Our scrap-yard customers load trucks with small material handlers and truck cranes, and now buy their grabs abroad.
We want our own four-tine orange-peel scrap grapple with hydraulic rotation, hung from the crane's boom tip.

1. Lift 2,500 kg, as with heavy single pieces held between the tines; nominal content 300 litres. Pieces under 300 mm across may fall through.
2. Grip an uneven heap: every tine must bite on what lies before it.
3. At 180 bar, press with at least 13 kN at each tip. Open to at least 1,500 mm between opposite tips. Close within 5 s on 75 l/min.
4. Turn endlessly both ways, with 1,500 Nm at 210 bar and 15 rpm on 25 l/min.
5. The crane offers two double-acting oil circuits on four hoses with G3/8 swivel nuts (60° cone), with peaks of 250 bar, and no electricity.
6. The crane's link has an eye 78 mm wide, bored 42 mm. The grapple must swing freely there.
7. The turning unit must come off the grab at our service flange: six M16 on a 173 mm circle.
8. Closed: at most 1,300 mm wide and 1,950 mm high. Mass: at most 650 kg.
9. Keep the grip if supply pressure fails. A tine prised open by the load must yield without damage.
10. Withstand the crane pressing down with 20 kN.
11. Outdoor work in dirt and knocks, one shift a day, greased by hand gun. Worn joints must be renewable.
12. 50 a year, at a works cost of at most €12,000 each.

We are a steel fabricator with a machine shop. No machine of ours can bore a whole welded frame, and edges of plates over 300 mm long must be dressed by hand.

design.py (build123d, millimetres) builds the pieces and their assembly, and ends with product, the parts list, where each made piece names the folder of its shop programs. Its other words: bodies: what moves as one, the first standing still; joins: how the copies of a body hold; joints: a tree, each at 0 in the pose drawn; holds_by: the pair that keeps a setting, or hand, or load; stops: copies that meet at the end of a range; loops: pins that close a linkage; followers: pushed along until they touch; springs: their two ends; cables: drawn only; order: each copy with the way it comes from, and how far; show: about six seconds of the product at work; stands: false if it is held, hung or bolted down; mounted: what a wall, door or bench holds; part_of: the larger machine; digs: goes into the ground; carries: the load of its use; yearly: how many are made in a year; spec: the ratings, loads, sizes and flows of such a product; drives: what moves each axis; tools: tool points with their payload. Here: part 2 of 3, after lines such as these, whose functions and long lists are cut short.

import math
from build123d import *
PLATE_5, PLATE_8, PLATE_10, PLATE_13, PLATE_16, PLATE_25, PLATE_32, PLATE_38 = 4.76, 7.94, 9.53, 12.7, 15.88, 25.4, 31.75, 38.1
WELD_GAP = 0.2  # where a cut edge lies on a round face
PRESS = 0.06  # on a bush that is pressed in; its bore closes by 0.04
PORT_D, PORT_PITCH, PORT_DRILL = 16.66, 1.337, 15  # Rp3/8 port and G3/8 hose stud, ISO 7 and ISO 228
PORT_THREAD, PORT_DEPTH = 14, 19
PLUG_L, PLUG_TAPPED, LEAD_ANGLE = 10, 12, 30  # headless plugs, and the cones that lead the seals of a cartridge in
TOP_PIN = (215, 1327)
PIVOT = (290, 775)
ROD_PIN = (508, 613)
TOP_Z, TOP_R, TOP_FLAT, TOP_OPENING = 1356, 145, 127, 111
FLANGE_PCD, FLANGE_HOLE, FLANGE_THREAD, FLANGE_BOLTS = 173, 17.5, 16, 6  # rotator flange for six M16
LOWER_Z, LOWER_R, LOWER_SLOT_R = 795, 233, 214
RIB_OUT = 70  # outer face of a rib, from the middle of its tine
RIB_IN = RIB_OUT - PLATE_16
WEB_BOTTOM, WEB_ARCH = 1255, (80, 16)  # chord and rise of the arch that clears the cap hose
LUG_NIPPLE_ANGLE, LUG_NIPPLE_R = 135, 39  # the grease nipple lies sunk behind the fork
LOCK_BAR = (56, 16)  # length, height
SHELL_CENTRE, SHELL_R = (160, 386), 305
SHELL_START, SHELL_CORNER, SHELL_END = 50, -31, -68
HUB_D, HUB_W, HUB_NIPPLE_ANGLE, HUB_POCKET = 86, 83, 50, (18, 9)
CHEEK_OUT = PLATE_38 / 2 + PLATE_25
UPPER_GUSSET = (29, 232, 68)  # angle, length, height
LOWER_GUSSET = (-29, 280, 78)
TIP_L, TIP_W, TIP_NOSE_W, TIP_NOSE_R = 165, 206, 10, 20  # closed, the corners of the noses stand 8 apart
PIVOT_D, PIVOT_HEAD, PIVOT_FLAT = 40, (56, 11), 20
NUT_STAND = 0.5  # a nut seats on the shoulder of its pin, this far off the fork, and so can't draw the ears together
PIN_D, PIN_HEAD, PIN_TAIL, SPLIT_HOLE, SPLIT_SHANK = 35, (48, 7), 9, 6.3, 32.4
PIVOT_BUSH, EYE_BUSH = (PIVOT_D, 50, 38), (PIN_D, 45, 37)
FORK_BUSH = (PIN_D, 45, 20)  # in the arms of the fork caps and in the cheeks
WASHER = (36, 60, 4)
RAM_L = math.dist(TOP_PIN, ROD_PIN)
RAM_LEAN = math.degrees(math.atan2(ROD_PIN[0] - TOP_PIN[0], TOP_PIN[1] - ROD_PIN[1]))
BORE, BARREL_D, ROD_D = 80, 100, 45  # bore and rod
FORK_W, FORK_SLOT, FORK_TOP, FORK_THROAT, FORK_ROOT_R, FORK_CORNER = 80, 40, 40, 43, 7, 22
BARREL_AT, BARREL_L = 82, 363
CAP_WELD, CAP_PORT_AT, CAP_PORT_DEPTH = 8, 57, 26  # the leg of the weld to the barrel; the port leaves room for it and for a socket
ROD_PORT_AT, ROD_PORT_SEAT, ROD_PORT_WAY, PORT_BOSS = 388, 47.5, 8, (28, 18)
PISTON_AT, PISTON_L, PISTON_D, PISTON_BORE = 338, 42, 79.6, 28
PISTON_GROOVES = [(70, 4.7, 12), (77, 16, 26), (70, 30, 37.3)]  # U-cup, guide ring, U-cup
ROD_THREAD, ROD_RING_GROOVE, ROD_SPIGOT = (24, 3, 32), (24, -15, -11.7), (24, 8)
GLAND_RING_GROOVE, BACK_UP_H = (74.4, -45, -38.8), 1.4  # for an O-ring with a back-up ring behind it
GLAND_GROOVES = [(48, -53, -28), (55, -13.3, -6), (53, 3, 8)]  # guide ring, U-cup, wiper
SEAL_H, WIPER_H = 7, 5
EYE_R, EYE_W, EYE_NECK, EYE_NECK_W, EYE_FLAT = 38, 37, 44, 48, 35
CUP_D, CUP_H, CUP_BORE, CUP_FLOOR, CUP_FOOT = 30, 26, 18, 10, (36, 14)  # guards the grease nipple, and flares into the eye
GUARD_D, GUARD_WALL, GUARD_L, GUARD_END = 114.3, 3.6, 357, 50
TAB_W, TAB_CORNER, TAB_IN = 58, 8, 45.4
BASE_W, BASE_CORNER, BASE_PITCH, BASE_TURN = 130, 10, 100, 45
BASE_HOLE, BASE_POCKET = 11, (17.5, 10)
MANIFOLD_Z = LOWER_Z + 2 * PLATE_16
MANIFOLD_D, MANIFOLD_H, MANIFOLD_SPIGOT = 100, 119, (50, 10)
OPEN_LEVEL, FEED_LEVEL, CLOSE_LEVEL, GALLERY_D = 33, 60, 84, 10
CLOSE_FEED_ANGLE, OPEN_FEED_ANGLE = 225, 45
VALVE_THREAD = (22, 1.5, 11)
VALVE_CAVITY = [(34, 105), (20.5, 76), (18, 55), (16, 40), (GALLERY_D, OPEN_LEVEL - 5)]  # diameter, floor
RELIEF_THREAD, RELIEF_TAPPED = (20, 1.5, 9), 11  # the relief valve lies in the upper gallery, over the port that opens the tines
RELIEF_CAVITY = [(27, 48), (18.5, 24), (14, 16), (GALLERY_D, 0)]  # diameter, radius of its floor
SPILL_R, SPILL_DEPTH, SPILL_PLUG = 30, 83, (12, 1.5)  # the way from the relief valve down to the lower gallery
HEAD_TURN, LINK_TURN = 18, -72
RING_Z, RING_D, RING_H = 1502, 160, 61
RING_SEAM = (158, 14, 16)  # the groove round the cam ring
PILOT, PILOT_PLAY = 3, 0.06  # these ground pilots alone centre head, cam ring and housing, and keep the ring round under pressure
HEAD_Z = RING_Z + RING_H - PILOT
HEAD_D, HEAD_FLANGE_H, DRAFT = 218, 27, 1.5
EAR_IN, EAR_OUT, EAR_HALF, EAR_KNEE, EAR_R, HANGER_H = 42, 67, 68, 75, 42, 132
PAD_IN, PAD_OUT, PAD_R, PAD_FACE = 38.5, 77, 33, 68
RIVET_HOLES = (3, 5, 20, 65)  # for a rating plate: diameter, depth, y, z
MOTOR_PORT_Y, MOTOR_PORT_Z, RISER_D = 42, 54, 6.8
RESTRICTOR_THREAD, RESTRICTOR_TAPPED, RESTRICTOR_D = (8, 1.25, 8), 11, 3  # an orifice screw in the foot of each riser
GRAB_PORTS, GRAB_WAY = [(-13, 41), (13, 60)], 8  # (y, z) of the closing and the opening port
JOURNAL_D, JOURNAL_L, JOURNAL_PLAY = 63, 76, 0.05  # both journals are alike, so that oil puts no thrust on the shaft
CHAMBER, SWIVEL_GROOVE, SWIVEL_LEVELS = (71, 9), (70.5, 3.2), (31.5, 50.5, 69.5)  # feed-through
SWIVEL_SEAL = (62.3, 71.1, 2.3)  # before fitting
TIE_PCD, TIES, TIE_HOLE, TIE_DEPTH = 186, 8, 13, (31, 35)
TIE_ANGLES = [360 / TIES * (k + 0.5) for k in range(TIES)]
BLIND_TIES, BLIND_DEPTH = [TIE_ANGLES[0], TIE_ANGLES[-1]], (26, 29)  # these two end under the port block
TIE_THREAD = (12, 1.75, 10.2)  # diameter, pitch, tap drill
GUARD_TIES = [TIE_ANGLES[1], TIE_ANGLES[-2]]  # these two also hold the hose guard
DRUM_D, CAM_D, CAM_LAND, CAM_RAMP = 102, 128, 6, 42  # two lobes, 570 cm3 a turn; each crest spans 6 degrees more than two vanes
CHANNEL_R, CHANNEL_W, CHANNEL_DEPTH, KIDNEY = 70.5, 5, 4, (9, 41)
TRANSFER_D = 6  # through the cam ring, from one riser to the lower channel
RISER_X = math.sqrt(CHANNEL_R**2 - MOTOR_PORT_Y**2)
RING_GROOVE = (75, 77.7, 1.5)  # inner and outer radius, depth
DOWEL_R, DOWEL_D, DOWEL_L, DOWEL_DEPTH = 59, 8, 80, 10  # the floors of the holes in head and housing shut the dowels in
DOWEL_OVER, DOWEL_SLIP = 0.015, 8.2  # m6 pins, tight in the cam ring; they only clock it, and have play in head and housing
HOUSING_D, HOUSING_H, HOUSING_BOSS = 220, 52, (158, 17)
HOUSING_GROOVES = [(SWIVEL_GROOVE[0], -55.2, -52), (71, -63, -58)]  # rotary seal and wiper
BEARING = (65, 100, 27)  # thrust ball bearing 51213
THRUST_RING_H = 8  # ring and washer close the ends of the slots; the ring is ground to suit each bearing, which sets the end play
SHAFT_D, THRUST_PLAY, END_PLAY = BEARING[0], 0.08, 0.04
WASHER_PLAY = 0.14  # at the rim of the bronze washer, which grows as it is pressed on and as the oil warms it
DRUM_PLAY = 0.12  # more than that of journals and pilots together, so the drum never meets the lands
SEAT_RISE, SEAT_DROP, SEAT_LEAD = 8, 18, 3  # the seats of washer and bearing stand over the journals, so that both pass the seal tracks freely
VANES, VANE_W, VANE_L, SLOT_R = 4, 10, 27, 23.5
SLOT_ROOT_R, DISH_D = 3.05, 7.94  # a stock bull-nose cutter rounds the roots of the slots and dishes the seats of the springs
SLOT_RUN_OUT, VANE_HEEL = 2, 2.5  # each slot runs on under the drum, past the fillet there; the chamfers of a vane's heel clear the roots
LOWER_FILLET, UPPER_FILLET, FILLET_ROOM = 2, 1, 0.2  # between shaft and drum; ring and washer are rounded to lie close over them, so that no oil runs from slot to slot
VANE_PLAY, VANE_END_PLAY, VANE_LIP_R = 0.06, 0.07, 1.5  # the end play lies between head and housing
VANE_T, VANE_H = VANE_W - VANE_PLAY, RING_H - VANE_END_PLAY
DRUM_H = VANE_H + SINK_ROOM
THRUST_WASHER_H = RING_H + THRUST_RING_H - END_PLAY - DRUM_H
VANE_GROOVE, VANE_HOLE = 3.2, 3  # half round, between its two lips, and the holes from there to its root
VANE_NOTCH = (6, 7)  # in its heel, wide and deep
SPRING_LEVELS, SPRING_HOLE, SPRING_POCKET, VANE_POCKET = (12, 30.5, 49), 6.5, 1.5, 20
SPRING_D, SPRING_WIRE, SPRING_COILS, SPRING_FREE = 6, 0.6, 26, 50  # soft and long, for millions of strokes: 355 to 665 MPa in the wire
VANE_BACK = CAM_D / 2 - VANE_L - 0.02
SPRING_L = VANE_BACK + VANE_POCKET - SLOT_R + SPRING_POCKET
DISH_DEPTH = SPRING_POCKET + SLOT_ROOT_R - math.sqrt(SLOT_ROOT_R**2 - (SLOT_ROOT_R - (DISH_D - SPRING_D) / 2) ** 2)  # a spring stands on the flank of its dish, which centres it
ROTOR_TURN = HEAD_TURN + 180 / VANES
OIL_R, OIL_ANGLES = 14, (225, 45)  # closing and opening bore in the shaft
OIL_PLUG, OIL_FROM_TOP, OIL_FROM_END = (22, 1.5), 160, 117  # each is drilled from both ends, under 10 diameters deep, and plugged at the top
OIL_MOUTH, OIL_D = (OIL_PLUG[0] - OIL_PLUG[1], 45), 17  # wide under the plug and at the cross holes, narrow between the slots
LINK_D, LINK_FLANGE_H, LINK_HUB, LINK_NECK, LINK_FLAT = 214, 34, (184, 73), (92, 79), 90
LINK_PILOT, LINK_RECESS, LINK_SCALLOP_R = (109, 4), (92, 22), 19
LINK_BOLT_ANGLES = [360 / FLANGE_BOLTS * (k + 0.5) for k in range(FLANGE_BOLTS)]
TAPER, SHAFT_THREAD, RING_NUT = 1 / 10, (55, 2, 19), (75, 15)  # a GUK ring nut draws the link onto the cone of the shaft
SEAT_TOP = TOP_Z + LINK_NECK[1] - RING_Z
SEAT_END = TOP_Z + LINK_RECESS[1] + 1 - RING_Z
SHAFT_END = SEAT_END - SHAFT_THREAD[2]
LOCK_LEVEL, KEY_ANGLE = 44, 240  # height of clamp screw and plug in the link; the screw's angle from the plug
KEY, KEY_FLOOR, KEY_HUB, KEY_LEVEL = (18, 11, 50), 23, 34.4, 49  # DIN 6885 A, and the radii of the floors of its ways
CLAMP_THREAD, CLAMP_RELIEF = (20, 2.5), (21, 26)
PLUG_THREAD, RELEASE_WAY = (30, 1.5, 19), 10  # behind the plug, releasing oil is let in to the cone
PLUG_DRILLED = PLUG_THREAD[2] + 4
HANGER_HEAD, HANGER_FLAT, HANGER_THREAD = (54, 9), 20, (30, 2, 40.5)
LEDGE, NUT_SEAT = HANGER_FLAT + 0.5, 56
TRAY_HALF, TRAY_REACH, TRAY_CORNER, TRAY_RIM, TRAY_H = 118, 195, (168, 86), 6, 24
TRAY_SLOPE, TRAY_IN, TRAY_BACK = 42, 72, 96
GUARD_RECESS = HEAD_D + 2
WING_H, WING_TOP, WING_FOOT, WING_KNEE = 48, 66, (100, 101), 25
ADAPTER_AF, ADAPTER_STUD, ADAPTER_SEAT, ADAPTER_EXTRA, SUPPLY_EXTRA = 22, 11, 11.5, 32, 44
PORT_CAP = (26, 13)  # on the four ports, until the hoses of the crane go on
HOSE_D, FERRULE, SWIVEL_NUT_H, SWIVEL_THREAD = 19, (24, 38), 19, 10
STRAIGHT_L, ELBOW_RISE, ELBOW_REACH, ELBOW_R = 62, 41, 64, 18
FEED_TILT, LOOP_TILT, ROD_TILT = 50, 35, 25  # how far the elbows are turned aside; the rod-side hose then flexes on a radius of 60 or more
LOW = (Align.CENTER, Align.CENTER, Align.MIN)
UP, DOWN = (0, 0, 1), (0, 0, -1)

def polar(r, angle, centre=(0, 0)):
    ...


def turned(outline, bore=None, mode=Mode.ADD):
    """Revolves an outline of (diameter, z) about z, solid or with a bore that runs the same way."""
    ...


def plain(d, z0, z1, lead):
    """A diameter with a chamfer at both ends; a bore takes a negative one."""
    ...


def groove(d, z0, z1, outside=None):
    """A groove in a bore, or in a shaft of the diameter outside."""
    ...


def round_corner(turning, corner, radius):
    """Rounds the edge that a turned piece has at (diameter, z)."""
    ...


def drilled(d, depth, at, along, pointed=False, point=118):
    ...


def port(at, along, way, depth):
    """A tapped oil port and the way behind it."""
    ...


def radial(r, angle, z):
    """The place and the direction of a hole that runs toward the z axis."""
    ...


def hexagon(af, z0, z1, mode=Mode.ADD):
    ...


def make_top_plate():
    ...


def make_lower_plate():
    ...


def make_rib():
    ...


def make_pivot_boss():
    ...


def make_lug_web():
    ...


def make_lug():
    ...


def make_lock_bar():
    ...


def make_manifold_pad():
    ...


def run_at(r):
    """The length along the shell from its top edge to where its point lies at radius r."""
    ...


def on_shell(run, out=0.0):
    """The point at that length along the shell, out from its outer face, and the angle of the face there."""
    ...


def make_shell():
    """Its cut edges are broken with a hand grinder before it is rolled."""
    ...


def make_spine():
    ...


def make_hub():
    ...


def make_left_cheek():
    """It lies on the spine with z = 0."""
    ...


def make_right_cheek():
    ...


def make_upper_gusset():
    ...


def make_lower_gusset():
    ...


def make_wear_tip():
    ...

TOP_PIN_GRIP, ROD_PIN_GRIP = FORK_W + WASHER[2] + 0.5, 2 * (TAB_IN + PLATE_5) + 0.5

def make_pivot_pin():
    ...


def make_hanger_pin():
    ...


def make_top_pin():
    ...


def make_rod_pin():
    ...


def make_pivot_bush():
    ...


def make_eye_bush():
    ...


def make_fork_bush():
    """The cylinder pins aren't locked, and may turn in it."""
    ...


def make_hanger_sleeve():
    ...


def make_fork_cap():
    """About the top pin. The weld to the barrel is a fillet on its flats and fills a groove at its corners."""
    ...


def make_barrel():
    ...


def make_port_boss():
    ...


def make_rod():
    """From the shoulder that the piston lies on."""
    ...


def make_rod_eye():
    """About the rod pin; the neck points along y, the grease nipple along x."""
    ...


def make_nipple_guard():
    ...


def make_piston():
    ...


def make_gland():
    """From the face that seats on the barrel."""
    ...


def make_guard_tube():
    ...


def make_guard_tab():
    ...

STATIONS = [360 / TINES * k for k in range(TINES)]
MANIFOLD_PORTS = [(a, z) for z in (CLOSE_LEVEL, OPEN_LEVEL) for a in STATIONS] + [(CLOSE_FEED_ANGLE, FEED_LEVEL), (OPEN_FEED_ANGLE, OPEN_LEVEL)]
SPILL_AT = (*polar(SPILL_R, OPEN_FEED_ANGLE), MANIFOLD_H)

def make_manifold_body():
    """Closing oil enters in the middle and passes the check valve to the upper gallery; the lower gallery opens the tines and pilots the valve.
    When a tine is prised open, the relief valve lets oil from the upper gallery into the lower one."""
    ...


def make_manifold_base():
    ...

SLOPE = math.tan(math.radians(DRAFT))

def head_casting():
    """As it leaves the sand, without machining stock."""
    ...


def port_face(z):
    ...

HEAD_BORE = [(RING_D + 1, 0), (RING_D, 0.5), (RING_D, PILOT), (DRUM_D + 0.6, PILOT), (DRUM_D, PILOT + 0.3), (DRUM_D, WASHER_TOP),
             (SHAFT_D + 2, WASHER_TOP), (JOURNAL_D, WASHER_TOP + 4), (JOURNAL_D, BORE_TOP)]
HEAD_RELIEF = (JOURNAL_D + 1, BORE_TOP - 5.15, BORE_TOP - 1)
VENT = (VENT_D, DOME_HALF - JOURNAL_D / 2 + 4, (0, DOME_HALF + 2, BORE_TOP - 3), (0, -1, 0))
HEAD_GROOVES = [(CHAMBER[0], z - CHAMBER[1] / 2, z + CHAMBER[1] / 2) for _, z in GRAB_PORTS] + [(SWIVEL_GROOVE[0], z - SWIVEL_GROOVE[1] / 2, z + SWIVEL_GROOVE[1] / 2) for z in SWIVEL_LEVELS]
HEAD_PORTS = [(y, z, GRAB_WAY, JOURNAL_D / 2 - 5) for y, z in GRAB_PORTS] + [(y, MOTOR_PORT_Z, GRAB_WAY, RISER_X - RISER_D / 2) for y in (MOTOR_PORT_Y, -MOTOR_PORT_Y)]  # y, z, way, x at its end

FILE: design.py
def make_rotator_head():
    """From the underside of its flange."""
    with BuildPart() as head:
        add(head_casting())
        turned(HEAD_BORE, mode=Mode.SUBTRACT)
        for cut in (*HEAD_GROOVES, HEAD_RELIEF):
            groove(*cut)
        for side in (1, -1):
            with Locations((side * (PAD_FACE + 10), 0, HANGER_H - LEDGE)):  # seats of pin and nut; the ledge locks the pin
                Box(20, 4 * PAD_R, 2 * EAR_R, align=LOW, mode=Mode.SUBTRACT)
            drilled(DOWEL_SLIP, DOWEL_DEPTH, (side * DOWEL_R, 0, PILOT), UP)
            drilled(*RIVET_HOLES[:2], (-PAD_OUT, side * RIVET_HOLES[2], RIVET_HOLES[3]), (1, 0, 0))
            drilled(RISER_D, MOTOR_PORT_Z, (RISER_X, side * MOTOR_PORT_Y, 0), UP)
            drilled(RESTRICTOR_THREAD[0], RESTRICTOR_TAPPED, (RISER_X, side * MOTOR_PORT_Y, PILOT), UP)
        drilled(*VENT)
        drilled(NUT_SEAT, 20, (PAD_FACE, 0, HANGER_H), (1, 0, 0))
        drilled(PIN_D, 2 * PAD_OUT, (PAD_OUT, 0, HANGER_H), (-1, 0, 0))
        for y, z, way, end in HEAD_PORTS:
            port((port_face(z) + 0.5, y, z), (-1, 0, 0), way, port_face(z) + 0.5 - end)
        for angle in TIE_ANGLES:
            at = (*polar(TIE_PCD / 2, angle), 0)
            depth = BLIND_DEPTH if angle in BLIND_TIES else TIE_DEPTH
            drilled(TIE_HOLE if angle in GUARD_TIES else TIE_THREAD[0], depth[0], at, UP)
            drilled(TIE_THREAD[2], depth[1], at, UP)
    return head.part


def cam_ramp():
    """The radius of the two equal arcs of a ramp, and the point where they meet."""
    a, b, c = DRUM_D / 2, CAM_D / 2, math.cos(math.radians(CAM_RAMP - CAM_LAND))
    square, linear = 2 - 2 * c, 2 * (b - a) * (1 + c)
    r = (math.sqrt(linear**2 + 4 * square * (a * a + b * b - 2 * a * b * c)) - linear) / (2 * square)
    first, second = polar(a + r, CAM_LAND), polar(b - r, CAM_RAMP)
    return r, ((first[0] + second[0]) / 2, (first[1] + second[1]) / 2)


def cam_outline():
    """Two lands that seal on the drum and two arcs that the vanes seal on, joined by ramps."""
    a, b, (r, turn) = DRUM_D / 2, CAM_D / 2, cam_ramp()
    with BuildSketch() as cam:
        with BuildLine():
            RadiusArc((a, 0), polar(a, CAM_LAND), -a)
            RadiusArc(polar(a, CAM_LAND), turn, r)
            RadiusArc(turn, polar(b, CAM_RAMP), -r)
            RadiusArc(polar(b, CAM_RAMP), (0, b), -b)
            mirror(about=Plane.YZ)
            mirror(about=Plane.XZ)
        make_face()
    return cam.sketch


def channel_outline():
    """A channel that joins the pockets over two opposite ramps."""
    with BuildSketch() as channel:
        with BuildLine():
            outer, inner, floor, (a, b) = CHANNEL_R + CHANNEL_W / 2, CHANNEL_R - CHANNEL_W / 2, DRUM_D / 2 - CHANNEL_W, KIDNEY
            CenterArc((0, 0), outer, a, 180 + b - a)
            CenterArc((0, 0), inner, b, 180 + a - b)
            Polyline(polar(outer, a), polar(floor, a), polar(floor, b), polar(inner, b))
            Polyline(polar(inner, 180 + a), polar(floor, 180 + a), polar(floor, 180 + b), polar(outer, 180 + b))
        make_face()
        fillet(channel.vertices(), CHANNEL_W / 2)
    return channel.sketch


RING_OUTLINE = plain(RING_D - PILOT_PLAY, 0, RING_H, 0.5)


def seal_groove(z):
    """For the O-ring of a joint face that looks up, so that it lies there by itself."""
    inner, outer, depth = RING_GROOVE
    turned([(2 * outer, z - depth), (2 * outer, z)], [(2 * inner, z - depth), (2 * inner, z)], Mode.SUBTRACT)


def make_cam_ring():
    with BuildPart() as ring:
        turned(RING_OUTLINE)
        groove(*RING_SEAM, outside=RING_D)
        extrude(cam_outline(), RING_H, dir=UP, mode=Mode.SUBTRACT)
        for face in (Plane.XY.offset(RING_H), Plane((0, 0, 0), x_dir=(1, 0, 0), z_dir=DOWN)):
            extrude(face * channel_outline(), CHANNEL_DEPTH, dir=-face.z_dir, mode=Mode.SUBTRACT)
        seal_groove(RING_H)
        for side in (1, -1):
            drilled(DOWEL_D, RING_H, (side * DOWEL_R, 0, 0), UP)
        drilled(TRANSFER_D, RING_H, (RISER_X, -MOTOR_PORT_Y, 0), UP)
    return ring.part


TIE_SEAT, BEARING_FLOOR = PILOT - HOUSING_H, -THRUST_RING_H - BEARING[2]
HOUSING_END = TIE_SEAT - HOUSING_BOSS[1]
HOUSING_OUTLINE = [(HOUSING_BOSS[0] - 8, HOUSING_END), (HOUSING_BOSS[0], HOUSING_END + 4), (HOUSING_BOSS[0], TIE_SEAT)] + plain(HOUSING_D, TIE_SEAT, PILOT, 2)
HOUSING_BORE = plain(JOURNAL_D, HOUSING_END, BEARING_FLOOR, -1) + [
    (DRUM_D, BEARING_FLOOR), (DRUM_D, -0.3), (DRUM_D + 0.6, 0), (RING_D, 0), (RING_D, PILOT - 0.5), (RING_D + 1, PILOT)]


def make_rotator_housing():
    """From the face that the cam ring stands on."""
    with BuildPart() as housing:
        turned(HOUSING_OUTLINE, HOUSING_BORE)
        for cut in HOUSING_GROOVES:
            groove(*cut)
        seal_groove(0)
        for angle in TIE_ANGLES:
            drilled(TIE_HOLE, HOUSING_H, (*polar(TIE_PCD / 2, angle), PILOT), DOWN)
        for side in (1, -1):
            drilled(DOWEL_SLIP, DOWEL_DEPTH, (side * DOWEL_R, 0, 0), DOWN)
    return housing.part


THRUST_RING_OUTLINE = plain(DRUM_D - THRUST_PLAY, 0, THRUST_RING_H, 0.3)
THRUST_RING_EDGE, THRUST_RING_ROUND = (SHAFT_D + 0.04, THRUST_RING_H), LOWER_FILLET + FILLET_ROOM
THRUST_RING_BORE = plain(THRUST_RING_EDGE[0], 0, THRUST_RING_H, -0.3)[:2] + [THRUST_RING_EDGE]
THRUST_WASHER_OUTLINE = plain(DRUM_D - WASHER_PLAY, 0, THRUST_WASHER_H, 0.3)[:2] + plain(DRUM_D - WASHER_PLAY, 0, THRUST_WASHER_H, 1)[2:]
THRUST_WASHER_EDGE, THRUST_WASHER_ROUND = (SHAFT_D - PRESS, 0), UPPER_FILLET + FILLET_ROOM
THRUST_WASHER_BORE = [THRUST_WASHER_EDGE] + plain(THRUST_WASHER_EDGE[0], 0, THRUST_WASHER_H, -0.3)[2:]


def make_thrust_ring():
    with BuildPart() as ring:
        turned(THRUST_RING_OUTLINE, THRUST_RING_BORE)
        round_corner(ring, THRUST_RING_EDGE, THRUST_RING_ROUND)
    return ring.part


def make_thrust_washer():
    """It turns with the drum, and bears in the head when the crane presses the grapple down. Its upper edge leads the cam ring on."""
    with BuildPart() as washer:
        turned(THRUST_WASHER_OUTLINE, THRUST_WASHER_BORE)
        round_corner(washer, THRUST_WASHER_EDGE, THRUST_WASHER_ROUND)
    return washer.part


ROTOR_END, JOURNAL = HEAD_Z - RING_Z + JOURNAL_L, JOURNAL_D - JOURNAL_PLAY


def cone_at(z):
    """The diameter of the shaft's cone, which also leads the seals on."""
    return JOURNAL - TAPER * (SEAT_TOP - z)


ROTOR_GROUND = [(cone_at(SEAT_END), SEAT_END), (JOURNAL, SEAT_TOP), (JOURNAL, -SEAT_DROP - SEAT_LEAD), (SHAFT_D, -SEAT_DROP), (SHAFT_D, 0), (DRUM_D - DRUM_PLAY, 0), (DRUM_D - DRUM_PLAY, DRUM_H),
                (SHAFT_D, DRUM_H), (SHAFT_D, DRUM_H + SEAT_RISE), (JOURNAL, DRUM_H + SEAT_RISE + SEAT_LEAD), (JOURNAL, ROTOR_END - 3), (JOURNAL - 2, ROTOR_END)]
ROTOR_FILLETS = {(SHAFT_D, 0): LOWER_FILLET, (SHAFT_D, DRUM_H): UPPER_FILLET}
ROTOR_STUD = [(SHAFT_THREAD[0] - 3, SHAFT_END), (SHAFT_THREAD[0], SHAFT_END + 1.5), (SHAFT_THREAD[0], SEAT_END)]
ROTOR_RELIEF = (SHAFT_THREAD[0] - 3, SEAT_END - 3.15, SEAT_END)
KEY_Z, KEYWAY_ANGLE = TOP_Z + KEY_LEVEL - RING_Z, (LINK_TURN + KEY_ANGLE - ROTOR_TURN) % 360
SLOT_L = DRUM_H + SLOT_RUN_OUT  # between the centres of its round ends
SLOT_Z = DRUM_H - SLOT_L / 2
OIL_WAYS = [(angle, HEAD_Z - RING_Z + z) for angle, (_, z) in zip(OIL_ANGLES, GRAB_PORTS)]


def vane_slot():
    """The room of one vane and its springs in the rotor."""
    with BuildPart() as dish:
        Cylinder(DISH_D / 2, VANE_L, align=LOW)
        fillet(dish.edges().sort_by(Axis.Z)[0], SLOT_ROOT_R)
    with BuildPart() as slot:
        with BuildSketch(Plane((SLOT_R, 0, SLOT_Z), x_dir=UP, z_dir=(1, 0, 0))):
            SlotCenterToCenter(SLOT_L, VANE_W)
        extrude(amount=DRUM_D / 2)
        fillet(slot.edges().group_by(Axis.X)[0], SLOT_ROOT_R)
        with Locations(*[Plane((SLOT_R - DISH_DEPTH, 0, z), z_dir=(1, 0, 0)) for z in SPRING_LEVELS]):
            add(dish.part)
    return slot.part


def make_rotor():
    """From the underside of the drum, which carries the grapple. No slot is joined to another: each takes the pressure at the tip of its own vane."""
    slot = vane_slot()
    with BuildPart() as rotor:
        turned(ROTOR_STUD + ROTOR_GROUND)
        for corner, radius in ROTOR_FILLETS.items():
            round_corner(rotor, corner, radius)
        groove(*ROTOR_RELIEF, outside=SHAFT_THREAD[0])
        with PolarLocations(0, VANES):
            add(slot, mode=Mode.SUBTRACT)
        for angle, z in OIL_WAYS:
            mouth, top = (*polar(OIL_R, angle), SHAFT_END), (*polar(OIL_R, angle), ROTOR_END)
            drilled(PORT_D, PORT_THREAD, mouth, UP)
            drilled(PORT_DRILL, OIL_FROM_END, mouth, UP)
            drilled(OIL_PLUG[0], PLUG_TAPPED, top, DOWN)
            drilled(*OIL_MOUTH, top, DOWN, pointed=True, point=140)
            drilled(OIL_D, OIL_FROM_TOP, top, DOWN, pointed=True, point=140)
            drilled(GRAB_WAY, JOURNAL_D / 2 - OIL_R, *radial(JOURNAL_D / 2, angle, z))
        at, inward = radial(KEY_FLOOR, KEYWAY_ANGLE, KEY_Z)
        with BuildSketch(Plane(at, x_dir=UP, z_dir=-Vector(inward))):
            SlotOverall(KEY[2], KEY[0])
        extrude(amount=KEY[1], mode=Mode.SUBTRACT)
    return rotor.part


NOTCH_LEVELS = [(a + b) / 2 for a, b in zip(SPRING_LEVELS, SPRING_LEVELS[1:])]


def vane_outline(stock=0):
    """The tip has the radius of the crests."""
    with BuildSketch() as vane:
        Rectangle(2 * VANE_L, VANE_T + 2 * stock, align=(Align.MIN, Align.CENTER))
        with Locations((VANE_L - CAM_D / 2, 0)):
            Circle(CAM_D / 2 + stock, mode=Mode.INTERSECT)
        fillet(vane.vertices().filter_by(lambda v: v.X > 1 and abs(v.Y) > 1), VANE_LIP_R + stock)
        chamfer(vane.vertices().group_by(Axis.X)[0], VANE_HEEL + stock)
    return vane.sketch


def make_vane():
    """A balanced vane with two lips. On a ramp one lip stands clear, the holes join the root to the chamber there, and only the springs press.
    On a crest both lips seal, oil from the higher side creeps down the flank and through the notches to the root, and the lips bear 3 kN at 30 MPa."""
    with BuildPart() as vane:
        extrude(vane_outline(), VANE_H, dir=UP)
        drilled(VANE_GROOVE, VANE_H, (VANE_L, 0, 0), UP)
        for z in SPRING_LEVELS:
            drilled(SPRING_HOLE, VANE_POCKET, (0, 0, z), (1, 0, 0), pointed=True)
            drilled(VANE_HOLE, VANE_L, (0, 0, z), (1, 0, 0))
        with BuildSketch(Plane.XZ):
            with Locations(*[(0, z) for z in NOTCH_LEVELS]):
                SlotOverall(2 * VANE_NOTCH[1], VANE_NOTCH[0])
        extrude(amount=VANE_W, both=True, mode=Mode.SUBTRACT)
    return vane.part


def make_vane_spring():
    with BuildPart() as spring:
        Cylinder(SPRING_D / 2, SPRING_L, align=LOW)
        Cylinder(SPRING_D / 2 - SPRING_WIRE, SPRING_L, align=LOW, mode=Mode.SUBTRACT)
    return spring.part


LINK_OUTLINE = [(LINK_PILOT[0] - 2, -LINK_PILOT[1]), (LINK_PILOT[0], 1 - LINK_PILOT[1]), (LINK_PILOT[0], 0), *plain(LINK_D, 0, LINK_FLANGE_H, 1), (LINK_HUB[0], LINK_FLANGE_H),
                (LINK_HUB[0], LINK_HUB[1] - 1), (LINK_HUB[0] - 2, LINK_HUB[1]), (LINK_NECK[0], LINK_HUB[1]), LINK_NECK]
LINK_BORE = [(LINK_RECESS[0], -LINK_PILOT[1]), LINK_RECESS, (cone_at(SEAT_END - 1), LINK_RECESS[1]), (cone_at(SEAT_TOP - 0.5), LINK_NECK[1] - 0.5), (JOURNAL + 1, LINK_NECK[1])]


def make_lower_link():
    """From the face that lies on the cage; the plug lies along x. Drawn up with 600 N m, the cone holds 1200 N m by friction, and the key the rest."""
    with BuildPart() as link:
        turned(LINK_OUTLINE, LINK_BORE)
        for angle in LINK_BOLT_ANGLES:
            drilled(FLANGE_THREAD, LINK_FLANGE_H, (*polar(FLANGE_PCD / 2, angle), 0), UP)  # tapped, for bolts from below
            drilled(2 * LINK_SCALLOP_R, LINK_HUB[1], (*polar(FLANGE_PCD / 2, angle), LINK_FLANGE_H), UP)  # drill and tap run out here; open at the top for the cutter
        for angle in (0, KEY_ANGLE):
            with Locations(Rot(0, 0, angle) * Pos(LINK_FLAT, 0, 0)):
                Box(LINK_D, LINK_D, LINK_D, align=(Align.MIN, Align.CENTER, Align.CENTER), mode=Mode.SUBTRACT)
        with Locations(Rot(0, 0, KEY_ANGLE)):
            Box(KEY_HUB, KEY[0], LINK_D, align=(Align.MIN, Align.CENTER, Align.CENTER), mode=Mode.SUBTRACT)
        drilled(CLAMP_THREAD[0], LINK_FLAT, *radial(LINK_FLAT, KEY_ANGLE, LOCK_LEVEL))
        drilled(*CLAMP_RELIEF, *radial(LINK_FLAT, KEY_ANGLE, LOCK_LEVEL))
        drilled(PLUG_THREAD[0], PLUG_THREAD[2], *radial(LINK_FLAT, 0, LOCK_LEVEL))
        drilled(PLUG_THREAD[0] - PLUG_THREAD[1], PLUG_DRILLED, *radial(LINK_FLAT, 0, LOCK_LEVEL))
        drilled(RELEASE_WAY, LINK_FLAT, *radial(LINK_FLAT, 0, LOCK_LEVEL))
    return link.part


def guard_casting():
    """A bevelled tray under the four ports, with a wing each side of them."""
    half = [(0, TRAY_HALF), (TRAY_CORNER[0], TRAY_HALF), (TRAY_REACH, TRAY_CORNER[1])]
    wing = [(0, TRAY_IN), (WING_FOOT[0], TRAY_IN), WING_FOOT, (WING_KNEE, TRAY_HALF - 1), (0, TRAY_HALF - 1)]
    run = (TRAY_H - TRAY_RIM) * math.tan(math.radians(TRAY_SLOPE))
    with BuildPart() as guard:
        for z, inset in ((0, 0), (TRAY_RIM, SLOPE * TRAY_RIM), (TRAY_H, run)):
            with BuildSketch(Plane.XY.offset(z)):
                side = [(1 + SLOPE * z, TRAY_HALF - inset), (half[1][0] - inset / 2, TRAY_HALF - inset), (TRAY_REACH - inset, half[2][1] - inset / 2)]
                Polygon(*[(x, -y) for x, y in side], *side[::-1], align=None)
        loft(ruled=True)
        with BuildSketch():  # open toward the head
            Rectangle(2 * TRAY_BACK, 2 * TRAY_IN + 2)
        extrude(amount=TRAY_H, taper=-DRAFT, mode=Mode.SUBTRACT)
        with BuildPart(mode=Mode.PRIVATE) as wings:
            with BuildSketch():
                Polygon(*wing, align=None)
                mirror(about=Plane.XZ)
            extrude(amount=WING_H, dir=UP, taper=DRAFT)
            split(bisect_by=Plane((WING_TOP, 0, WING_H), z_dir=(WING_H - TRAY_H, 0, WING_FOOT[0] - WING_TOP)), keep=Keep.BOTTOM)
        add(wings.part)
    return guard.part


def make_hose_guard():
    with BuildPart() as guard:
        add(guard_casting())
        drilled(GUARD_RECESS, HEAD_FLANGE_H, (0, 0, 0), UP)  # sits over the flange of the head
        for angle in GUARD_TIES:
            drilled(TIE_HOLE, WING_H, (*polar(TIE_PCD / 2, angle), 0), UP)
    return guard.part


# ---------------------------------------------------------------- bought parts
def make_ring(bore, outside, height):
    """Washers, guide rings and seals of plain section."""
    with BuildPart() as ring:
        turned([(outside, 0), (outside, height)], [(bore, 0), (bore, height)])
    return ring.part


def make_o_ring(bore, cord):
    with BuildPart() as ring:
        Torus((bore + cord) / 2, cord / 2)
    return ring.part


def make_u_cup(bore, outside, height, on_piston=False):
    """The heel lies on z = 0 and the lips open toward the pressure. The running lip is drawn as it stands before fitting."""
    r, w = bore / 2, (outside - bore) / 2
    shape = [(0.5, 0.55), (0.35, 1), (0.05, 1), (-0.15, 0.82), (0.05, 0.4), (0.05, 0), (0.95, 0), (0.95, 0.4), (1, 0.82), (0.92, 1), (0.65, 1)]
    with BuildPart() as seal:
        with BuildSketch(Plane.XZ):
            Polygon(*[(r + (1 - u if on_piston else u) * w, v * height) for u, v in shape][::-1 if on_piston else 1], align=None)
        revolve(axis=Axis.Z)
    return seal.part


def make_nut(d, af, height, collar=0.0):
    """collar: the ring that holds the nylon insert of a lock nut."""
    with BuildPart() as nut:
        hexagon(af, 0, height)
        turned(plain(af * 1.16, 0, height, af * 0.09), mode=Mode.INTERSECT)
        if collar:
            turned([(af * 0.94, height), (af * 0.94, height + collar / 2), (af * 0.8, height + collar)])
        drilled(d, height + collar, (0, 0, 0), UP)
    return nut.part


def make_cap_screw(d, length, key):
    with BuildPart() as screw:
        turned([(d - 1.2, -length), (d, 0.6 - length), (d, 0), (1.5 * d + (d == 10), 0), (1.5 * d + (d == 10), 0.9 * d), (1.32 * d, d)])
        hexagon(key, 0.45 * d, d, Mode.SUBTRACT)
    return screw.part


def make_flange_bolt():
    with BuildPart() as bolt:
        hexagon(24, 0, 10)
        turned(plain(27.8, 0, 10, 1.9), mode=Mode.INTERSECT)
        turned([(14.8, -60), (16, -59.4), (16, 0)])
    return bolt.part


def make_dowel(d, length):
    with BuildPart() as pin:
        turned(plain(d, 0, length, 0.5))
    return pin.part


def make_flush_plug(d, key):
    with BuildPart() as plug:
        turned(plain(d, -PLUG_L, 0, 0.9))
        hexagon(key, -PLUG_L / 2, 0, Mode.SUBTRACT)
    return plug.part


def make_port_cap():
    with BuildPart() as cap:
        turned(plain(PORT_CAP[0], 0, PORT_CAP[1], 1.5))
        drilled(PORT_D, SWIVEL_THREAD, (0, 0, 0), UP)
    return cap.part


def make_key():
    with BuildPart() as key:
        with BuildSketch():
            SlotOverall(KEY[2], KEY[0])
        extrude(amount=KEY[1])
        chamfer(key.edges().group_by(Axis.Z)[-1] + key.edges().group_by(Axis.Z)[0], 0.5)
    return key.part


def make_screw_plug():
    with BuildPart() as plug:
        turned([(28, -16), (30, -15), (30, -2.25), (27.6, -2.25), (27.6, 0), (36, 0), (36, 3.5), (35, 4)])
        hexagon(17, -5, 4, Mode.SUBTRACT)
    return plug.part


def make_ring_nut():
    d, height = RING_NUT
    with BuildPart() as nut:
        turned([(d, 0), (d, 10), (d - 7, 11), (d - 7, height - 1), (d - 9, height)], [(SHAFT_THREAD[0], 0), (SHAFT_THREAD[0], height)])
        with PolarLocations(d / 2, 4):
            Box(6, 7, height, align=LOW, mode=Mode.SUBTRACT)
    return nut.part


def make_grease_nipple():
    with BuildPart() as nipple:
        turned([(6.8, -5.5), (8, -4.9), (8, 0), (6, 0), (6, 3), (4.9, 4.4), (4.9, 5.8), (6.5, 6.8), (6.5, 7.9), (3.2, 10.5)])
        hexagon(9, 0, 3)
        drilled(2.5, 8.5, (0, 0, -5.5), UP)
    return nipple.part


def make_split_pin():
    """ISO 1234 of half-round wire, with its legs opened behind the pin."""
    d, eye_w, eye_h, turn = 5.8, 11.5, 12.6, math.radians(60)
    gap = 0.01 * d
    r, h = (eye_w - d) / 2 + gap, eye_h - eye_w / 2
    foot_r = (h * h + gap * gap - r * r) / (2 * (r - gap))
    x, z = (foot_r + gap) * r / (foot_r + r), foot_r * h / (foot_r + r)
    with BuildPart() as pin:
        for side, length in ((1, 54), (-1, 50)):
            with BuildSketch() as wire:
                Circle(d / 2)
                with Locations((side * (gap - d), 0)):
                    Rectangle(2 * d, 2 * d, mode=Mode.SUBTRACT)
            bent, tail = (side * (gap + d - d * math.cos(turn)), -SPLIT_SHANK - d * math.sin(turn)), length - SPLIT_SHANK - d * turn
            with BuildLine(Plane.XZ) as leg:
                Line((side * gap, 0), (side * gap, -SPLIT_SHANK))
                TangentArc((side * gap, -SPLIT_SHANK), bent, tangent=(0, -1))
                Line(bent, (bent[0] + side * tail * math.sin(turn), bent[1] - tail * math.cos(turn)))
            sweep(wire.sketch, path=leg.line)
        with BuildLine(Plane.XZ) as loop:
            foot = TangentArc((-gap, 0), (-x, z), tangent=(0, 1))
            crown = TangentArc((-x, z), (x, z), tangent=foot % 1)
            TangentArc((x, z), (gap, 0), tangent=crown % 1)
        sweep(wire.sketch, path=loop.line)
    return pin.part


BALL_D, BALLS = 14.3, 16
RACE_R, RACE_H = (BEARING[0] + BEARING[1]) / 4, 9.5

def make_bearing_washer(bore, outside):
    with BuildPart() as washer:
        turned([(outside - 2, 0), (outside, 1), (outside, RACE_H)], [(bore + 2, 0), (bore, 1), (bore, RACE_H)])
        with Locations((0, 0, BEARING[2] / 2 + 0.27)):
            Torus(RACE_R, BALL_D / 2 + 0.29, mode=Mode.SUBTRACT)
    return washer.part


def make_bearing_balls():
    with BuildPart() as balls:
        turned([(2 * RACE_R + 16.5, z) for z in (-2.5, 2.5)], [(2 * RACE_R - 16.5, z) for z in (-2.5, 2.5)])
        with PolarLocations(RACE_R, BALLS):
            Sphere(BALL_D / 2)
    return balls.part


def make_check_valve():
    """A cartridge, drawn as in free flow from its middle port to its upper one; the pilot acts on its nose."""
    seat = VALVE_CAVITY[0][1]
    with BuildPart() as valve:
        turned([(15, 42), (15.96, 43), (15.96, 51), (13, 51), (13, 68), (17.96, 68), (17.96, 75), (15, 75), (15, seat - VALVE_THREAD[2]), (VALVE_THREAD[0], seat - VALVE_THREAD[2]),
                (VALVE_THREAD[0], seat), (32, seat), (32, seat + 9), (30, seat + 10)])
        hexagon(12, seat + 2, seat + 10, Mode.SUBTRACT)
        drilled(9, CLOSE_LEVEL - FEED_LEVEL + 8, (0, 0, FEED_LEVEL - 4), UP)
        for z, angle in ((FEED_LEVEL, CLOSE_FEED_ANGLE), (CLOSE_LEVEL, 0), (CLOSE_LEVEL, 90)):
            drilled(7, 20, *radial(10, angle, z))
    return valve.part


def make_relief_valve():
    """A cartridge, drawn shut, with z from the axis of the manifold: the inlet is at its nose and the outlet under its thread."""
    seat, (d, _, length) = RELIEF_CAVITY[0][1], RELIEF_THREAD
    with BuildPart() as valve:
        turned([(13, 17), (13.96, 17.5), (13.96, 22), (13, 22), (13, seat - length), (d, seat - length), (d, seat), (23, seat), (23, seat + 1), (21, seat + 1), (21, seat + 38), (18, seat + 40)])
        hexagon(22, seat + 3, seat + 13)
        drilled(7, 6, (0, 0, 17), UP)
        drilled(6, 20, *radial(10, 0, SPILL_R))
    return valve.part


def make_restrictor():
    d, _, length = RESTRICTOR_THREAD
    with BuildPart() as screw:
        turned(plain(d, 0, length, 0.6))
        hexagon(4, 0, 3.5, Mode.SUBTRACT)
        drilled(RESTRICTOR_D, length, (0, 0, 0), UP)
    return screw.part


def make_adapter(extra=0):
    """Taper stud below z = 0, hose stud above."""
    top = ADAPTER_SEAT + extra + SWIVEL_THREAD
    with BuildPart() as adapter:
        turned(plain(PORT_D, -ADAPTER_STUD, top, 1))
        hexagon(ADAPTER_AF, 1.5, ADAPTER_SEAT + extra - 2)
        drilled(9, top + ADAPTER_STUD, (0, 0, top), DOWN)
    return adapter.part


def swivel_nut():
    hexagon(ADAPTER_AF, 0, SWIVEL_NUT_H)
    turned(plain(25.5, 0, SWIVEL_NUT_H, 2), mode=Mode.INTERSECT)
    drilled(PORT_D, SWIVEL_THREAD, (0, 0, 0), UP)


def ferrule(mouth, along):
    """Crimped over the hose."""
    with BuildSketch(Plane(mouth, z_dir=along)) as crimp:
        RegularPolygon(FERRULE[0] / 2 + 0.5, 8)
        fillet(crimp.vertices(), 5)
    extrude(crimp.sketch, -FERRULE[1])
    drilled(HOSE_D + 0.2, FERRULE[1] - 6, mouth, -Vector(along))


def make_hose_end():
    with BuildPart() as end:
        swivel_nut()
        turned([(14, SWIVEL_NUT_H - 1), (14, STRAIGHT_L - FERRULE[1] + 1)])
        ferrule((0, 0, STRAIGHT_L), UP)
        drilled(8, STRAIGHT_L, (0, 0, 0), UP)
    return end.part


def make_hose_elbow():
    with BuildPart() as end:
        swivel_nut()
        ferrule((ELBOW_REACH, 0, ELBOW_RISE), (1, 0, 0))
        for d, start, reach, mode in ((14, SWIVEL_NUT_H - 1, ELBOW_REACH - FERRULE[1] + 1, Mode.ADD), (8, 0, ELBOW_REACH, Mode.SUBTRACT)):
            with BuildLine(Plane.XZ) as tube:
                FilletPolyline((0, start), (0, ELBOW_RISE), (reach, ELBOW_RISE), radius=ELBOW_R)
            with BuildSketch(Plane.XY.offset(start)):
                Circle(d / 2)
            sweep(path=tube.line, mode=mode)
    return end.part


# ---------------------------------------------------------------- places
def frame(at, along, x=UP):
    return Plane(at, x_dir=x, z_dir=along).location


def upright(point, t):
    """A plate that stands in the plane of a tine, with its underside t to the side of it; its thickness runs toward -y."""
    return Pos(point[0], t, point[1]) * Rot(90, 0, 0)


def each(*places, base=Location()):
    """The same places at every tine."""
    return [Rot(0, 0, angle) * base * place for angle in STATIONS for place in places]


def gusset_places(angle, root):
    foot = polar(SHELL_R + WELD_GAP / 2, angle, SHELL_CENTRE)
    normal = Vector(-math.sin(math.radians(angle)), 0, math.cos(math.radians(angle)))
    return [frame(Vector(foot[0], side * root, foot[1]) + normal * side * PLATE_10 / 2, normal * -side, (0, side, 0)) for side in (1, -1)]


def fitted(port_place, extra=0, turn=0):
    """Where the hose end sits on the adapter in that port."""
    return port_place * Pos(0, 0, ADAPTER_SEAT + extra) * Rot(0, 0, turn)


def point_of(place, at=(0, 0, 0)):
    return list((place * Pos(at)).position)


def way_of(place, along):
    return list((place * Pos(along)).position - place.position)


FLIP = Rot(180, 0, 0)
TINE = upright(PIVOT, 0)
RAM = Pos(TOP_PIN[0], 0, TOP_PIN[1]) * Rot(0, 180 - RAM_LEAN, 0)
HEAD = Pos(0, 0, HEAD_Z) * Rot(0, 0, HEAD_TURN)
RING = Pos(0, 0, RING_Z) * Rot(0, 0, HEAD_TURN)
ROTOR = Pos(0, 0, RING_Z) * Rot(0, 0, ROTOR_TURN)
LINK = Pos(0, 0, TOP_Z) * Rot(0, 0, LINK_TURN)
MANIFOLD = Pos(0, 0, MANIFOLD_Z)
BASE = Rot(0, 0, BASE_TURN)
GLAND_AT = BARREL_AT + BARREL_L
EYE = frame((0, 0, RAM_L), (0, -1, 0), (-1, 0, 0))
VANE_PLACES = [ROTOR * Rot(0, 0, 360 / VANES * k) for k in range(VANES)]
SPRING_PLACES = [place * frame((SLOT_R - SPRING_POCKET, 0, z), (1, 0, 0)) for place in VANE_PLACES for z in SPRING_LEVELS]
TIP_POINT, _ = on_shell(run_at(TIP_NOSE_R), -PLATE_8)
TIP = TINE * frame((*TIP_POINT, 0), (*polar(-1, SHELL_END), 0), (*polar(1, SHELL_END + 90), 0))
HUB = TINE * Rot(0, 0, HUB_NIPPLE_ANGLE)
TOP_PIN_PLACE = frame((0, -FORK_W / 2, 0), (0, 1, 0), DOWN)
ROD_PIN_PLACE = frame((0, -TAB_IN - PLATE_5, RAM_L), (0, 1, 0), DOWN) * Rot(0, 0, -55)
KEY_PLACE = LINK * Rot(0, 0, KEY_ANGLE) * frame((KEY_FLOOR, 0, KEY_LEVEL), (1, 0, 0))
HANGER_PIN = HEAD * frame((-PAD_FACE, 0, HANGER_H), (1, 0, 0), DOWN)
LUG_EYE = upright(TOP_PIN, 0) * Rot(0, 0, LUG_NIPPLE_ANGLE)
RELIEF = MANIFOLD * Rot(0, 0, OPEN_FEED_ANGLE) * frame((0, 0, CLOSE_LEVEL), (1, 0, 0))
NIPPLES = (each(HUB * frame((HUB_D / 2 - HUB_POCKET[1], 0, 0), (1, 0, 0)), RAM * EYE * frame((EYE_FLAT + CUP_FLOOR, 0, 0), (1, 0, 0)))
           + each(LUG_EYE * frame((LUG_NIPPLE_R, 0, 0), (1, 0, 0))) + [HANGER_PIN * Pos(0, 0, -HANGER_HEAD[1]) * FLIP])

CAP_PORT = RAM * frame((FORK_W / 2, 0, CAP_PORT_AT), (1, 0, 0), DOWN)
ROD_PORT = RAM * frame((ROD_PORT_SEAT + PORT_BOSS[1], 0, ROD_PORT_AT), (1, 0, 0), DOWN)
CLOSE_PORT, OPEN_PORT = (MANIFOLD * frame((MANIFOLD_D / 2, 0, z), (1, 0, 0)) for z in (CLOSE_LEVEL, OPEN_LEVEL))
FEED_PORTS = [MANIFOLD * Rot(0, 0, angle) * frame((MANIFOLD_D / 2, 0, z), (1, 0, 0)) for angle, z in MANIFOLD_PORTS[-2:]]
SHAFT_PORTS = [ROTOR * frame((*polar(OIL_R, angle), SHAFT_END), DOWN, (*polar(1, angle + 90), 0)) for angle in OIL_ANGLES]
SUPPLY_PORTS = [HEAD * frame((port_face(z), y, z), (1, 0, 0)) for y, z, _, _ in HEAD_PORTS]
CAP_END_PLACE, ROD_ELBOW = fitted(CAP_PORT), fitted(ROD_PORT, turn=-ROD_TILT)
CLOSE_ELBOW, OPEN_ELBOW = fitted(CLOSE_PORT), fitted(OPEN_PORT, ADAPTER_EXTRA, -LOOP_TILT)
FEED_ELBOWS = [fitted(place, turn=-FEED_TILT) for place in FEED_PORTS]
SHAFT_ENDS = [fitted(place, ADAPTER_EXTRA) for place in SHAFT_PORTS]  # their nuts hang below the top plate, where a spanner reaches them

if __name__ == "__main__":
    rib, boss, web, lug, lock_bar = make_rib(), make_pivot_boss(), make_lug_web(), make_lug(), make_lock_bar()
    spine, hub, left_cheek, right_cheek, shell, tip = make_spine(), make_hub(), make_left_cheek(), make_right_cheek(), make_shell(), make_wear_tip()
    upper_gusset, lower_gusset = make_upper_gusset(), make_lower_gusset()
    pivot_pin, top_pin, rod_pin, pivot_bush, eye_bush, fork_bush = make_pivot_pin(), make_top_pin(), make_rod_pin(), make_pivot_bush(), make_eye_bush(), make_fork_bush()
    cap, barrel, port_boss, rod, eye, nipple_guard = make_fork_cap(), make_barrel(), make_port_boss(), make_rod(), make_rod_eye(), make_nipple_guard()
    piston, gland, guard_tube, tab, vane, spring = make_piston(), make_gland(), make_guard_tube(), make_guard_tab(), make_vane(), make_vane_spring()
    pivot_nut, piston_nut, guard_nut = make_nut(36, 55, 28, 8), make_nut(24, 36, 20.2, 8.1), make_nut(12, 18, 10.8)
    washer, split_pin, nipple, dowel, flange_bolt = make_ring(*WASHER), make_split_pin(), make_grease_nipple(), make_dowel(DOWEL_D + DOWEL_OVER, DOWEL_L), make_flange_bolt()
    piston_seal, piston_guide, piston_ring = make_u_cup(PISTON_GROOVES[0][0], BORE, SEAL_H, True), make_ring(PISTON_GROOVES[1][0], BORE, 9.7), make_o_ring(ROD_RING_GROOVE[0], 2.5)
    rod_guide, rod_seal, wiper = make_ring(ROD_D, GLAND_GROOVES[0][0], 24.7), make_u_cup(ROD_D, GLAND_GROOVES[1][0], SEAL_H), make_u_cup(ROD_D, GLAND_GROOVES[2][0], WIPER_H)
    swivel_seal, gland_ring, cam_seal, restrictor = make_ring(*SWIVEL_SEAL), make_o_ring(74, 3.5), make_o_ring(150, 2), make_restrictor()
    back_up, shaft_plug, port_cap = make_ring(GLAND_RING_GROOVE[0], BORE, BACK_UP_H), make_flush_plug(OIL_PLUG[0], 10), make_port_cap()
    tie_screw, guard_screw, base_screw = make_cap_screw(12, 130, 10), make_cap_screw(12, 170, 10), make_cap_screw(10, 20, 8)
    adapter, long_adapter, supply_adapter, hose_end, elbow = make_adapter(), make_adapter(ADAPTER_EXTRA), make_adapter(SUPPLY_EXTRA), make_hose_end(), make_hose_elbow()
    ties = [RING * Pos(*polar(TIE_PCD / 2, a), TIE_SEAT) * FLIP for a in TIE_ANGLES if a not in GUARD_TIES]
    bolts = [LINK * Pos(*polar(FLANGE_PCD / 2, a)) * Rot(0, 0, a + 30) for a in LINK_BOLT_ANGLES]
    assembly = Compound(children=[
        HEAD * frame((0, 0, HANGER_H), (1, 0, 0)) * make_hanger_sleeve(),  # Hanger sleeve-1
        HANGER_PIN * make_hanger_pin(),  # Hanger pin-1
        HEAD * frame((PAD_FACE + NUT_STAND, 0, HANGER_H), (1, 0, 0)) * make_nut(30, 46, 23, 7),  # Hanger nut-1
        HEAD * make_rotator_head(),  # Rotator head-1
        HEAD * make_hose_guard(),  # Hose guard-1
        *[HEAD * Pos(RISER_X, side * MOTOR_PORT_Y, PILOT + 0.5) * restrictor for side in (1, -1)],  # Restrictor
        *[HEAD * Pos(0, 0, z - SWIVEL_SEAL[2] / 2) * swivel_seal for z in SWIVEL_LEVELS],  # Swivel seal
        RING * make_cam_ring(),  # Cam ring-1
        *[RING * Pos(0, 0, z) * cam_seal for z in (-RING_GROOVE[2] / 2, RING_H - RING_GROOVE[2] / 2)],  # Cam ring seal
        *[RING * Pos(side * DOWEL_R, 0, (RING_H - DOWEL_L) / 2) * dowel for side in (1, -1)],  # Dowel
        RING * make_rotator_housing(),  # Rotator housing-1
        RING * Pos(0, 0, (sum(HOUSING_GROOVES[0][1:]) - SWIVEL_SEAL[2]) / 2) * swivel_seal,  # Swivel seal-4
        RING * Pos(0, 0, HOUSING_GROOVES[1][2]) * FLIP * make_u_cup(JOURNAL_D, HOUSING_GROOVES[1][0], WIPER_H),  # Shaft wiper-1
        RING * Pos(0, 0, BEARING_FLOOR) * make_bearing_washer(BEARING[0] + 2, BEARING[1]),  # Bearing housing washer-1
        RING * Pos(0, 0, BEARING_FLOOR + BEARING[2] / 2) * make_bearing_balls(),  # Bearing balls-1
        RING * Pos(0, 0, -THRUST_RING_H) * FLIP * make_bearing_washer(BEARING[0], BEARING[1] - 0.2),  # Bearing shaft washer-1
        RING * Pos(0, 0, -THRUST_RING_H) * make_thrust_ring(),  # Thrust ring-1
        RING * Pos(0, 0, DRUM_H) * make_thrust_washer(),  # Thrust washer-1
        *[place * tie_screw for place in ties],  # Tie screw
        *[RING * Pos(*polar(TIE_PCD / 2, a), TIE_SEAT) * FLIP * guard_screw for a in GUARD_TIES],  # Guard screw
        *[HEAD * Pos(*polar(TIE_PCD / 2, a), WING_H) * guard_nut for a in GUARD_TIES],  # Guard nut
        ROTOR * make_rotor(),  # Rotor-1
        *[ROTOR * Pos(*polar(OIL_R, angle), ROTOR_END) * shaft_plug for angle in OIL_ANGLES],  # Shaft plug
        *[place * Pos(VANE_BACK, 0, 0) * vane for place in VANE_PLACES],  # Vane
        *[place * spring for place in SPRING_PLACES],  # Vane spring
        LINK * make_lower_link(),  # Lower link-1
        KEY_PLACE * make_key(),  # Key-1
        KEY_PLACE * Pos(LOCK_LEVEL - KEY_LEVEL, 0, KEY[1] + 60) * make_cap_screw(20, 60, 17),  # Clamp screw-1
        LINK * frame((LINK_FLAT, 0, LOCK_LEVEL), (1, 0, 0)) * make_screw_plug(),  # Screw plug-1
        LINK * Pos(0, 0, LINK_RECESS[1]) * FLIP * make_ring_nut(),  # Ring nut-1
        *[place * Pos(0, 0, -PLATE_25) * FLIP * flange_bolt for place in bolts],  # Flange bolt
        Pos(0, 0, TOP_Z - PLATE_25) * make_top_plate(),  # Top plate-1
        Pos(0, 0, LOWER_Z - PLATE_25) * make_lower_plate(),  # Lower plate-1
        *[place * rib for place in each(upright(PIVOT, RIB_OUT), upright(PIVOT, -RIB_IN))],  # Rib
        *[place * boss for place in each(upright(PIVOT, RIB_IN) * FLIP, upright(PIVOT, -RIB_IN))],  # Pivot boss
        *[place * web for place in each(frame((TOP_FLAT, 0, WEB_BOTTOM), (1, 0, 0), (0, 1, 0)))],  # Lug web
        *[place * lug for place in each(upright(TOP_PIN, PLATE_38 / 2))],  # Lug
        *[place * lock_bar for place in each(upright(PIVOT, -RIB_OUT) * Pos(0, PIVOT_FLAT + 0.5 + LOCK_BAR[1] / 2))],  # Lock bar
        Pos(0, 0, LOWER_Z) * BASE * make_manifold_pad(),  # Manifold pad-1
        Pos(0, 0, LOWER_Z + PLATE_16) * BASE * make_manifold_base(),  # Manifold base-1
        MANIFOLD * make_manifold_body(),  # Manifold body-1
        MANIFOLD * make_check_valve(),  # Check valve-1
        RELIEF * make_relief_valve(),  # Relief valve-1
        MANIFOLD * Pos(SPILL_AT) * make_flush_plug(SPILL_PLUG[0], 6),  # Manifold plug-1
        *[place * base_screw for place in each(Pos(BASE_PITCH / math.sqrt(2), 0, MANIFOLD_Z - BASE_POCKET[1]))],  # Manifold screw
        *[place * spine for place in each(upright(PIVOT, PLATE_38 / 2))],  # Spine
        *[place * hub for place in each(HUB)],  # Hub
        *[place * left_cheek for place in each(upright(ROD_PIN, -PLATE_38 / 2))],  # Left cheek
        *[place * right_cheek for place in each(upright(ROD_PIN, PLATE_38 / 2))],  # Right cheek
        *[place * shell for place in each(TINE)],  # Shell
        *[place * upper_gusset for place in each(*gusset_places(UPPER_GUSSET[0], CHEEK_OUT))],  # Upper gusset
        *[place * lower_gusset for place in each(*gusset_places(LOWER_GUSSET[0], PLATE_38 / 2))],  # Lower gusset
        *[place * tip for place in each(TIP)],  # Wear tip
        *[place * pivot_bush for place in each(*[TINE * Pos(0, 0, side * (HUB_W - PIVOT_BUSH[2]) / 2) for side in (-1, 1)])],  # Pivot bush
        *[place * nipple for place in NIPPLES],  # Grease nipple
        *[place * pivot_pin for place in each(frame((PIVOT[0], -RIB_OUT, PIVOT[1]), (0, 1, 0)))],  # Pivot pin
        *[place * pivot_nut for place in each(frame((PIVOT[0], RIB_OUT + NUT_STAND, PIVOT[1]), (0, 1, 0), (1, 0, 0)))],  # Pivot nut
        *[place * eye_bush for place in each(RAM * EYE) + each(LUG_EYE)],  # Eye bush
        *[place * fork_bush for place in each(*[RAM * frame((0, side * (FORK_SLOT + FORK_W) / 4, 0), (0, 1, 0)) for side in (1, -1)])
          + each(*[upright(ROD_PIN, side * (PLATE_38 + FORK_BUSH[2]) / 2) for side in (1, -1)])],  # Fork bush
        *[place * cap for place in each(RAM)],  # Fork cap
        *[place * barrel for place in each(Pos(0, 0, BARREL_AT), base=RAM)],  # Barrel
        *[place * port_boss for place in each(ROD_PORT * Pos(0, 0, -PORT_BOSS[1]))],  # Port boss
        *[place * gland for place in each(Pos(0, 0, GLAND_AT), base=RAM)],  # Gland
        *[place * gland_ring for place in each(Pos(0, 0, GLAND_AT + (sum(GLAND_RING_GROOVE[1:]) - BACK_UP_H) / 2), base=RAM)],  # Gland O-ring
        *[place * back_up for place in each(Pos(0, 0, GLAND_AT + GLAND_RING_GROOVE[2] - BACK_UP_H), base=RAM)],  # Back-up ring
        *[place * rod_guide for place in each(Pos(0, 0, GLAND_AT + GLAND_GROOVES[0][1] + 0.15), base=RAM)],  # Rod guide ring
        *[place * rod_seal for place in each(Pos(0, 0, GLAND_AT + GLAND_GROOVES[1][2]) * FLIP, base=RAM)],  # Rod seal
        *[place * wiper for place in each(Pos(0, 0, GLAND_AT + GLAND_GROOVES[2][1]), base=RAM)],  # Rod wiper
        *[place * rod for place in each(Pos(0, 0, PISTON_AT + PISTON_L), base=RAM)],  # Rod
        *[place * eye for place in each(EYE, base=RAM)],  # Rod eye
        *[place * nipple_guard for place in each(EYE * frame((EYE_FLAT, 0, 0), (1, 0, 0)), base=RAM)],  # Nipple guard
        *[place * piston for place in each(Pos(0, 0, PISTON_AT), base=RAM)],  # Piston
        *[place * piston_seal for place in each(Pos(0, 0, PISTON_AT + PISTON_GROOVES[0][2]) * FLIP, Pos(0, 0, PISTON_AT + PISTON_GROOVES[2][1]), base=RAM)],  # Piston seal
        *[place * piston_guide for place in each(Pos(0, 0, PISTON_AT + PISTON_GROOVES[1][1] + 0.15), base=RAM)],  # Piston guide ring
        *[place * piston_ring for place in each(Pos(0, 0, PISTON_AT + PISTON_L + sum(ROD_RING_GROOVE[1:]) / 2), base=RAM)],  # Piston O-ring
        *[place * piston_nut for place in each(Pos(0, 0, PISTON_AT) * FLIP, base=RAM)],  # Piston nut
        *[place * guard_tube for place in each(Pos(0, 0, RAM_L - GUARD_END - GUARD_L), base=RAM)],  # Guard tube
        *[place * tab for place in each(EYE * Pos(0, 0, TAB_IN), EYE * Pos(0, 0, -TAB_IN - PLATE_5), base=RAM)],  # Guard tab
        *[place * top_pin for place in each(TOP_PIN_PLACE, base=RAM)],  # Top pin
        *[place * washer for place in each(TOP_PIN_PLACE * Pos(0, 0, FORK_W), base=RAM)],  # Pin washer
        *[place * rod_pin for place in each(ROD_PIN_PLACE, base=RAM)],  # Rod pin
        *[place * split_pin for place in each(*[pin * frame((SPLIT_SHANK / 2, 0, grip + SPLIT_HOLE / 2), (1, 0, 0), (0, 1, 0)) for pin, grip in ((TOP_PIN_PLACE, TOP_PIN_GRIP), (ROD_PIN_PLACE, ROD_PIN_GRIP))], base=RAM)],  # Split pin
        *[place * adapter for place in each(CAP_PORT, ROD_PORT, CLOSE_PORT) + FEED_PORTS],  # Adapter
        *[place * long_adapter for place in each(OPEN_PORT) + SHAFT_PORTS],  # Long adapter
        *[place * supply_adapter for place in SUPPLY_PORTS],  # Supply adapter
        *[fitted(place, SUPPLY_EXTRA) * port_cap for place in SUPPLY_PORTS],  # Port cap
        *[place * hose_end for place in each(CAP_END_PLACE) + SHAFT_ENDS],  # Hose end
        *[place * elbow for place in each(ROD_ELBOW, CLOSE_ELBOW, OPEN_ELBOW) + FEED_ELBOWS],  # Hose elbow
    ])


# ---------------------------------------------------------------- product
ORANGE, TINE_GREY, SILVER, ROTATOR_GREY = "#f4600f paint", "#30323a paint", "#c9c9cb paint", "#383b40 paint"
S355, WEAR, ALLOY, CASE, C45, BRONZE = "structural steel S355", "wear steel 450 HB", "alloy steel 42CrMo4", "case-hardening steel 16MnCr5", "steel C45", "phosphor bronze"
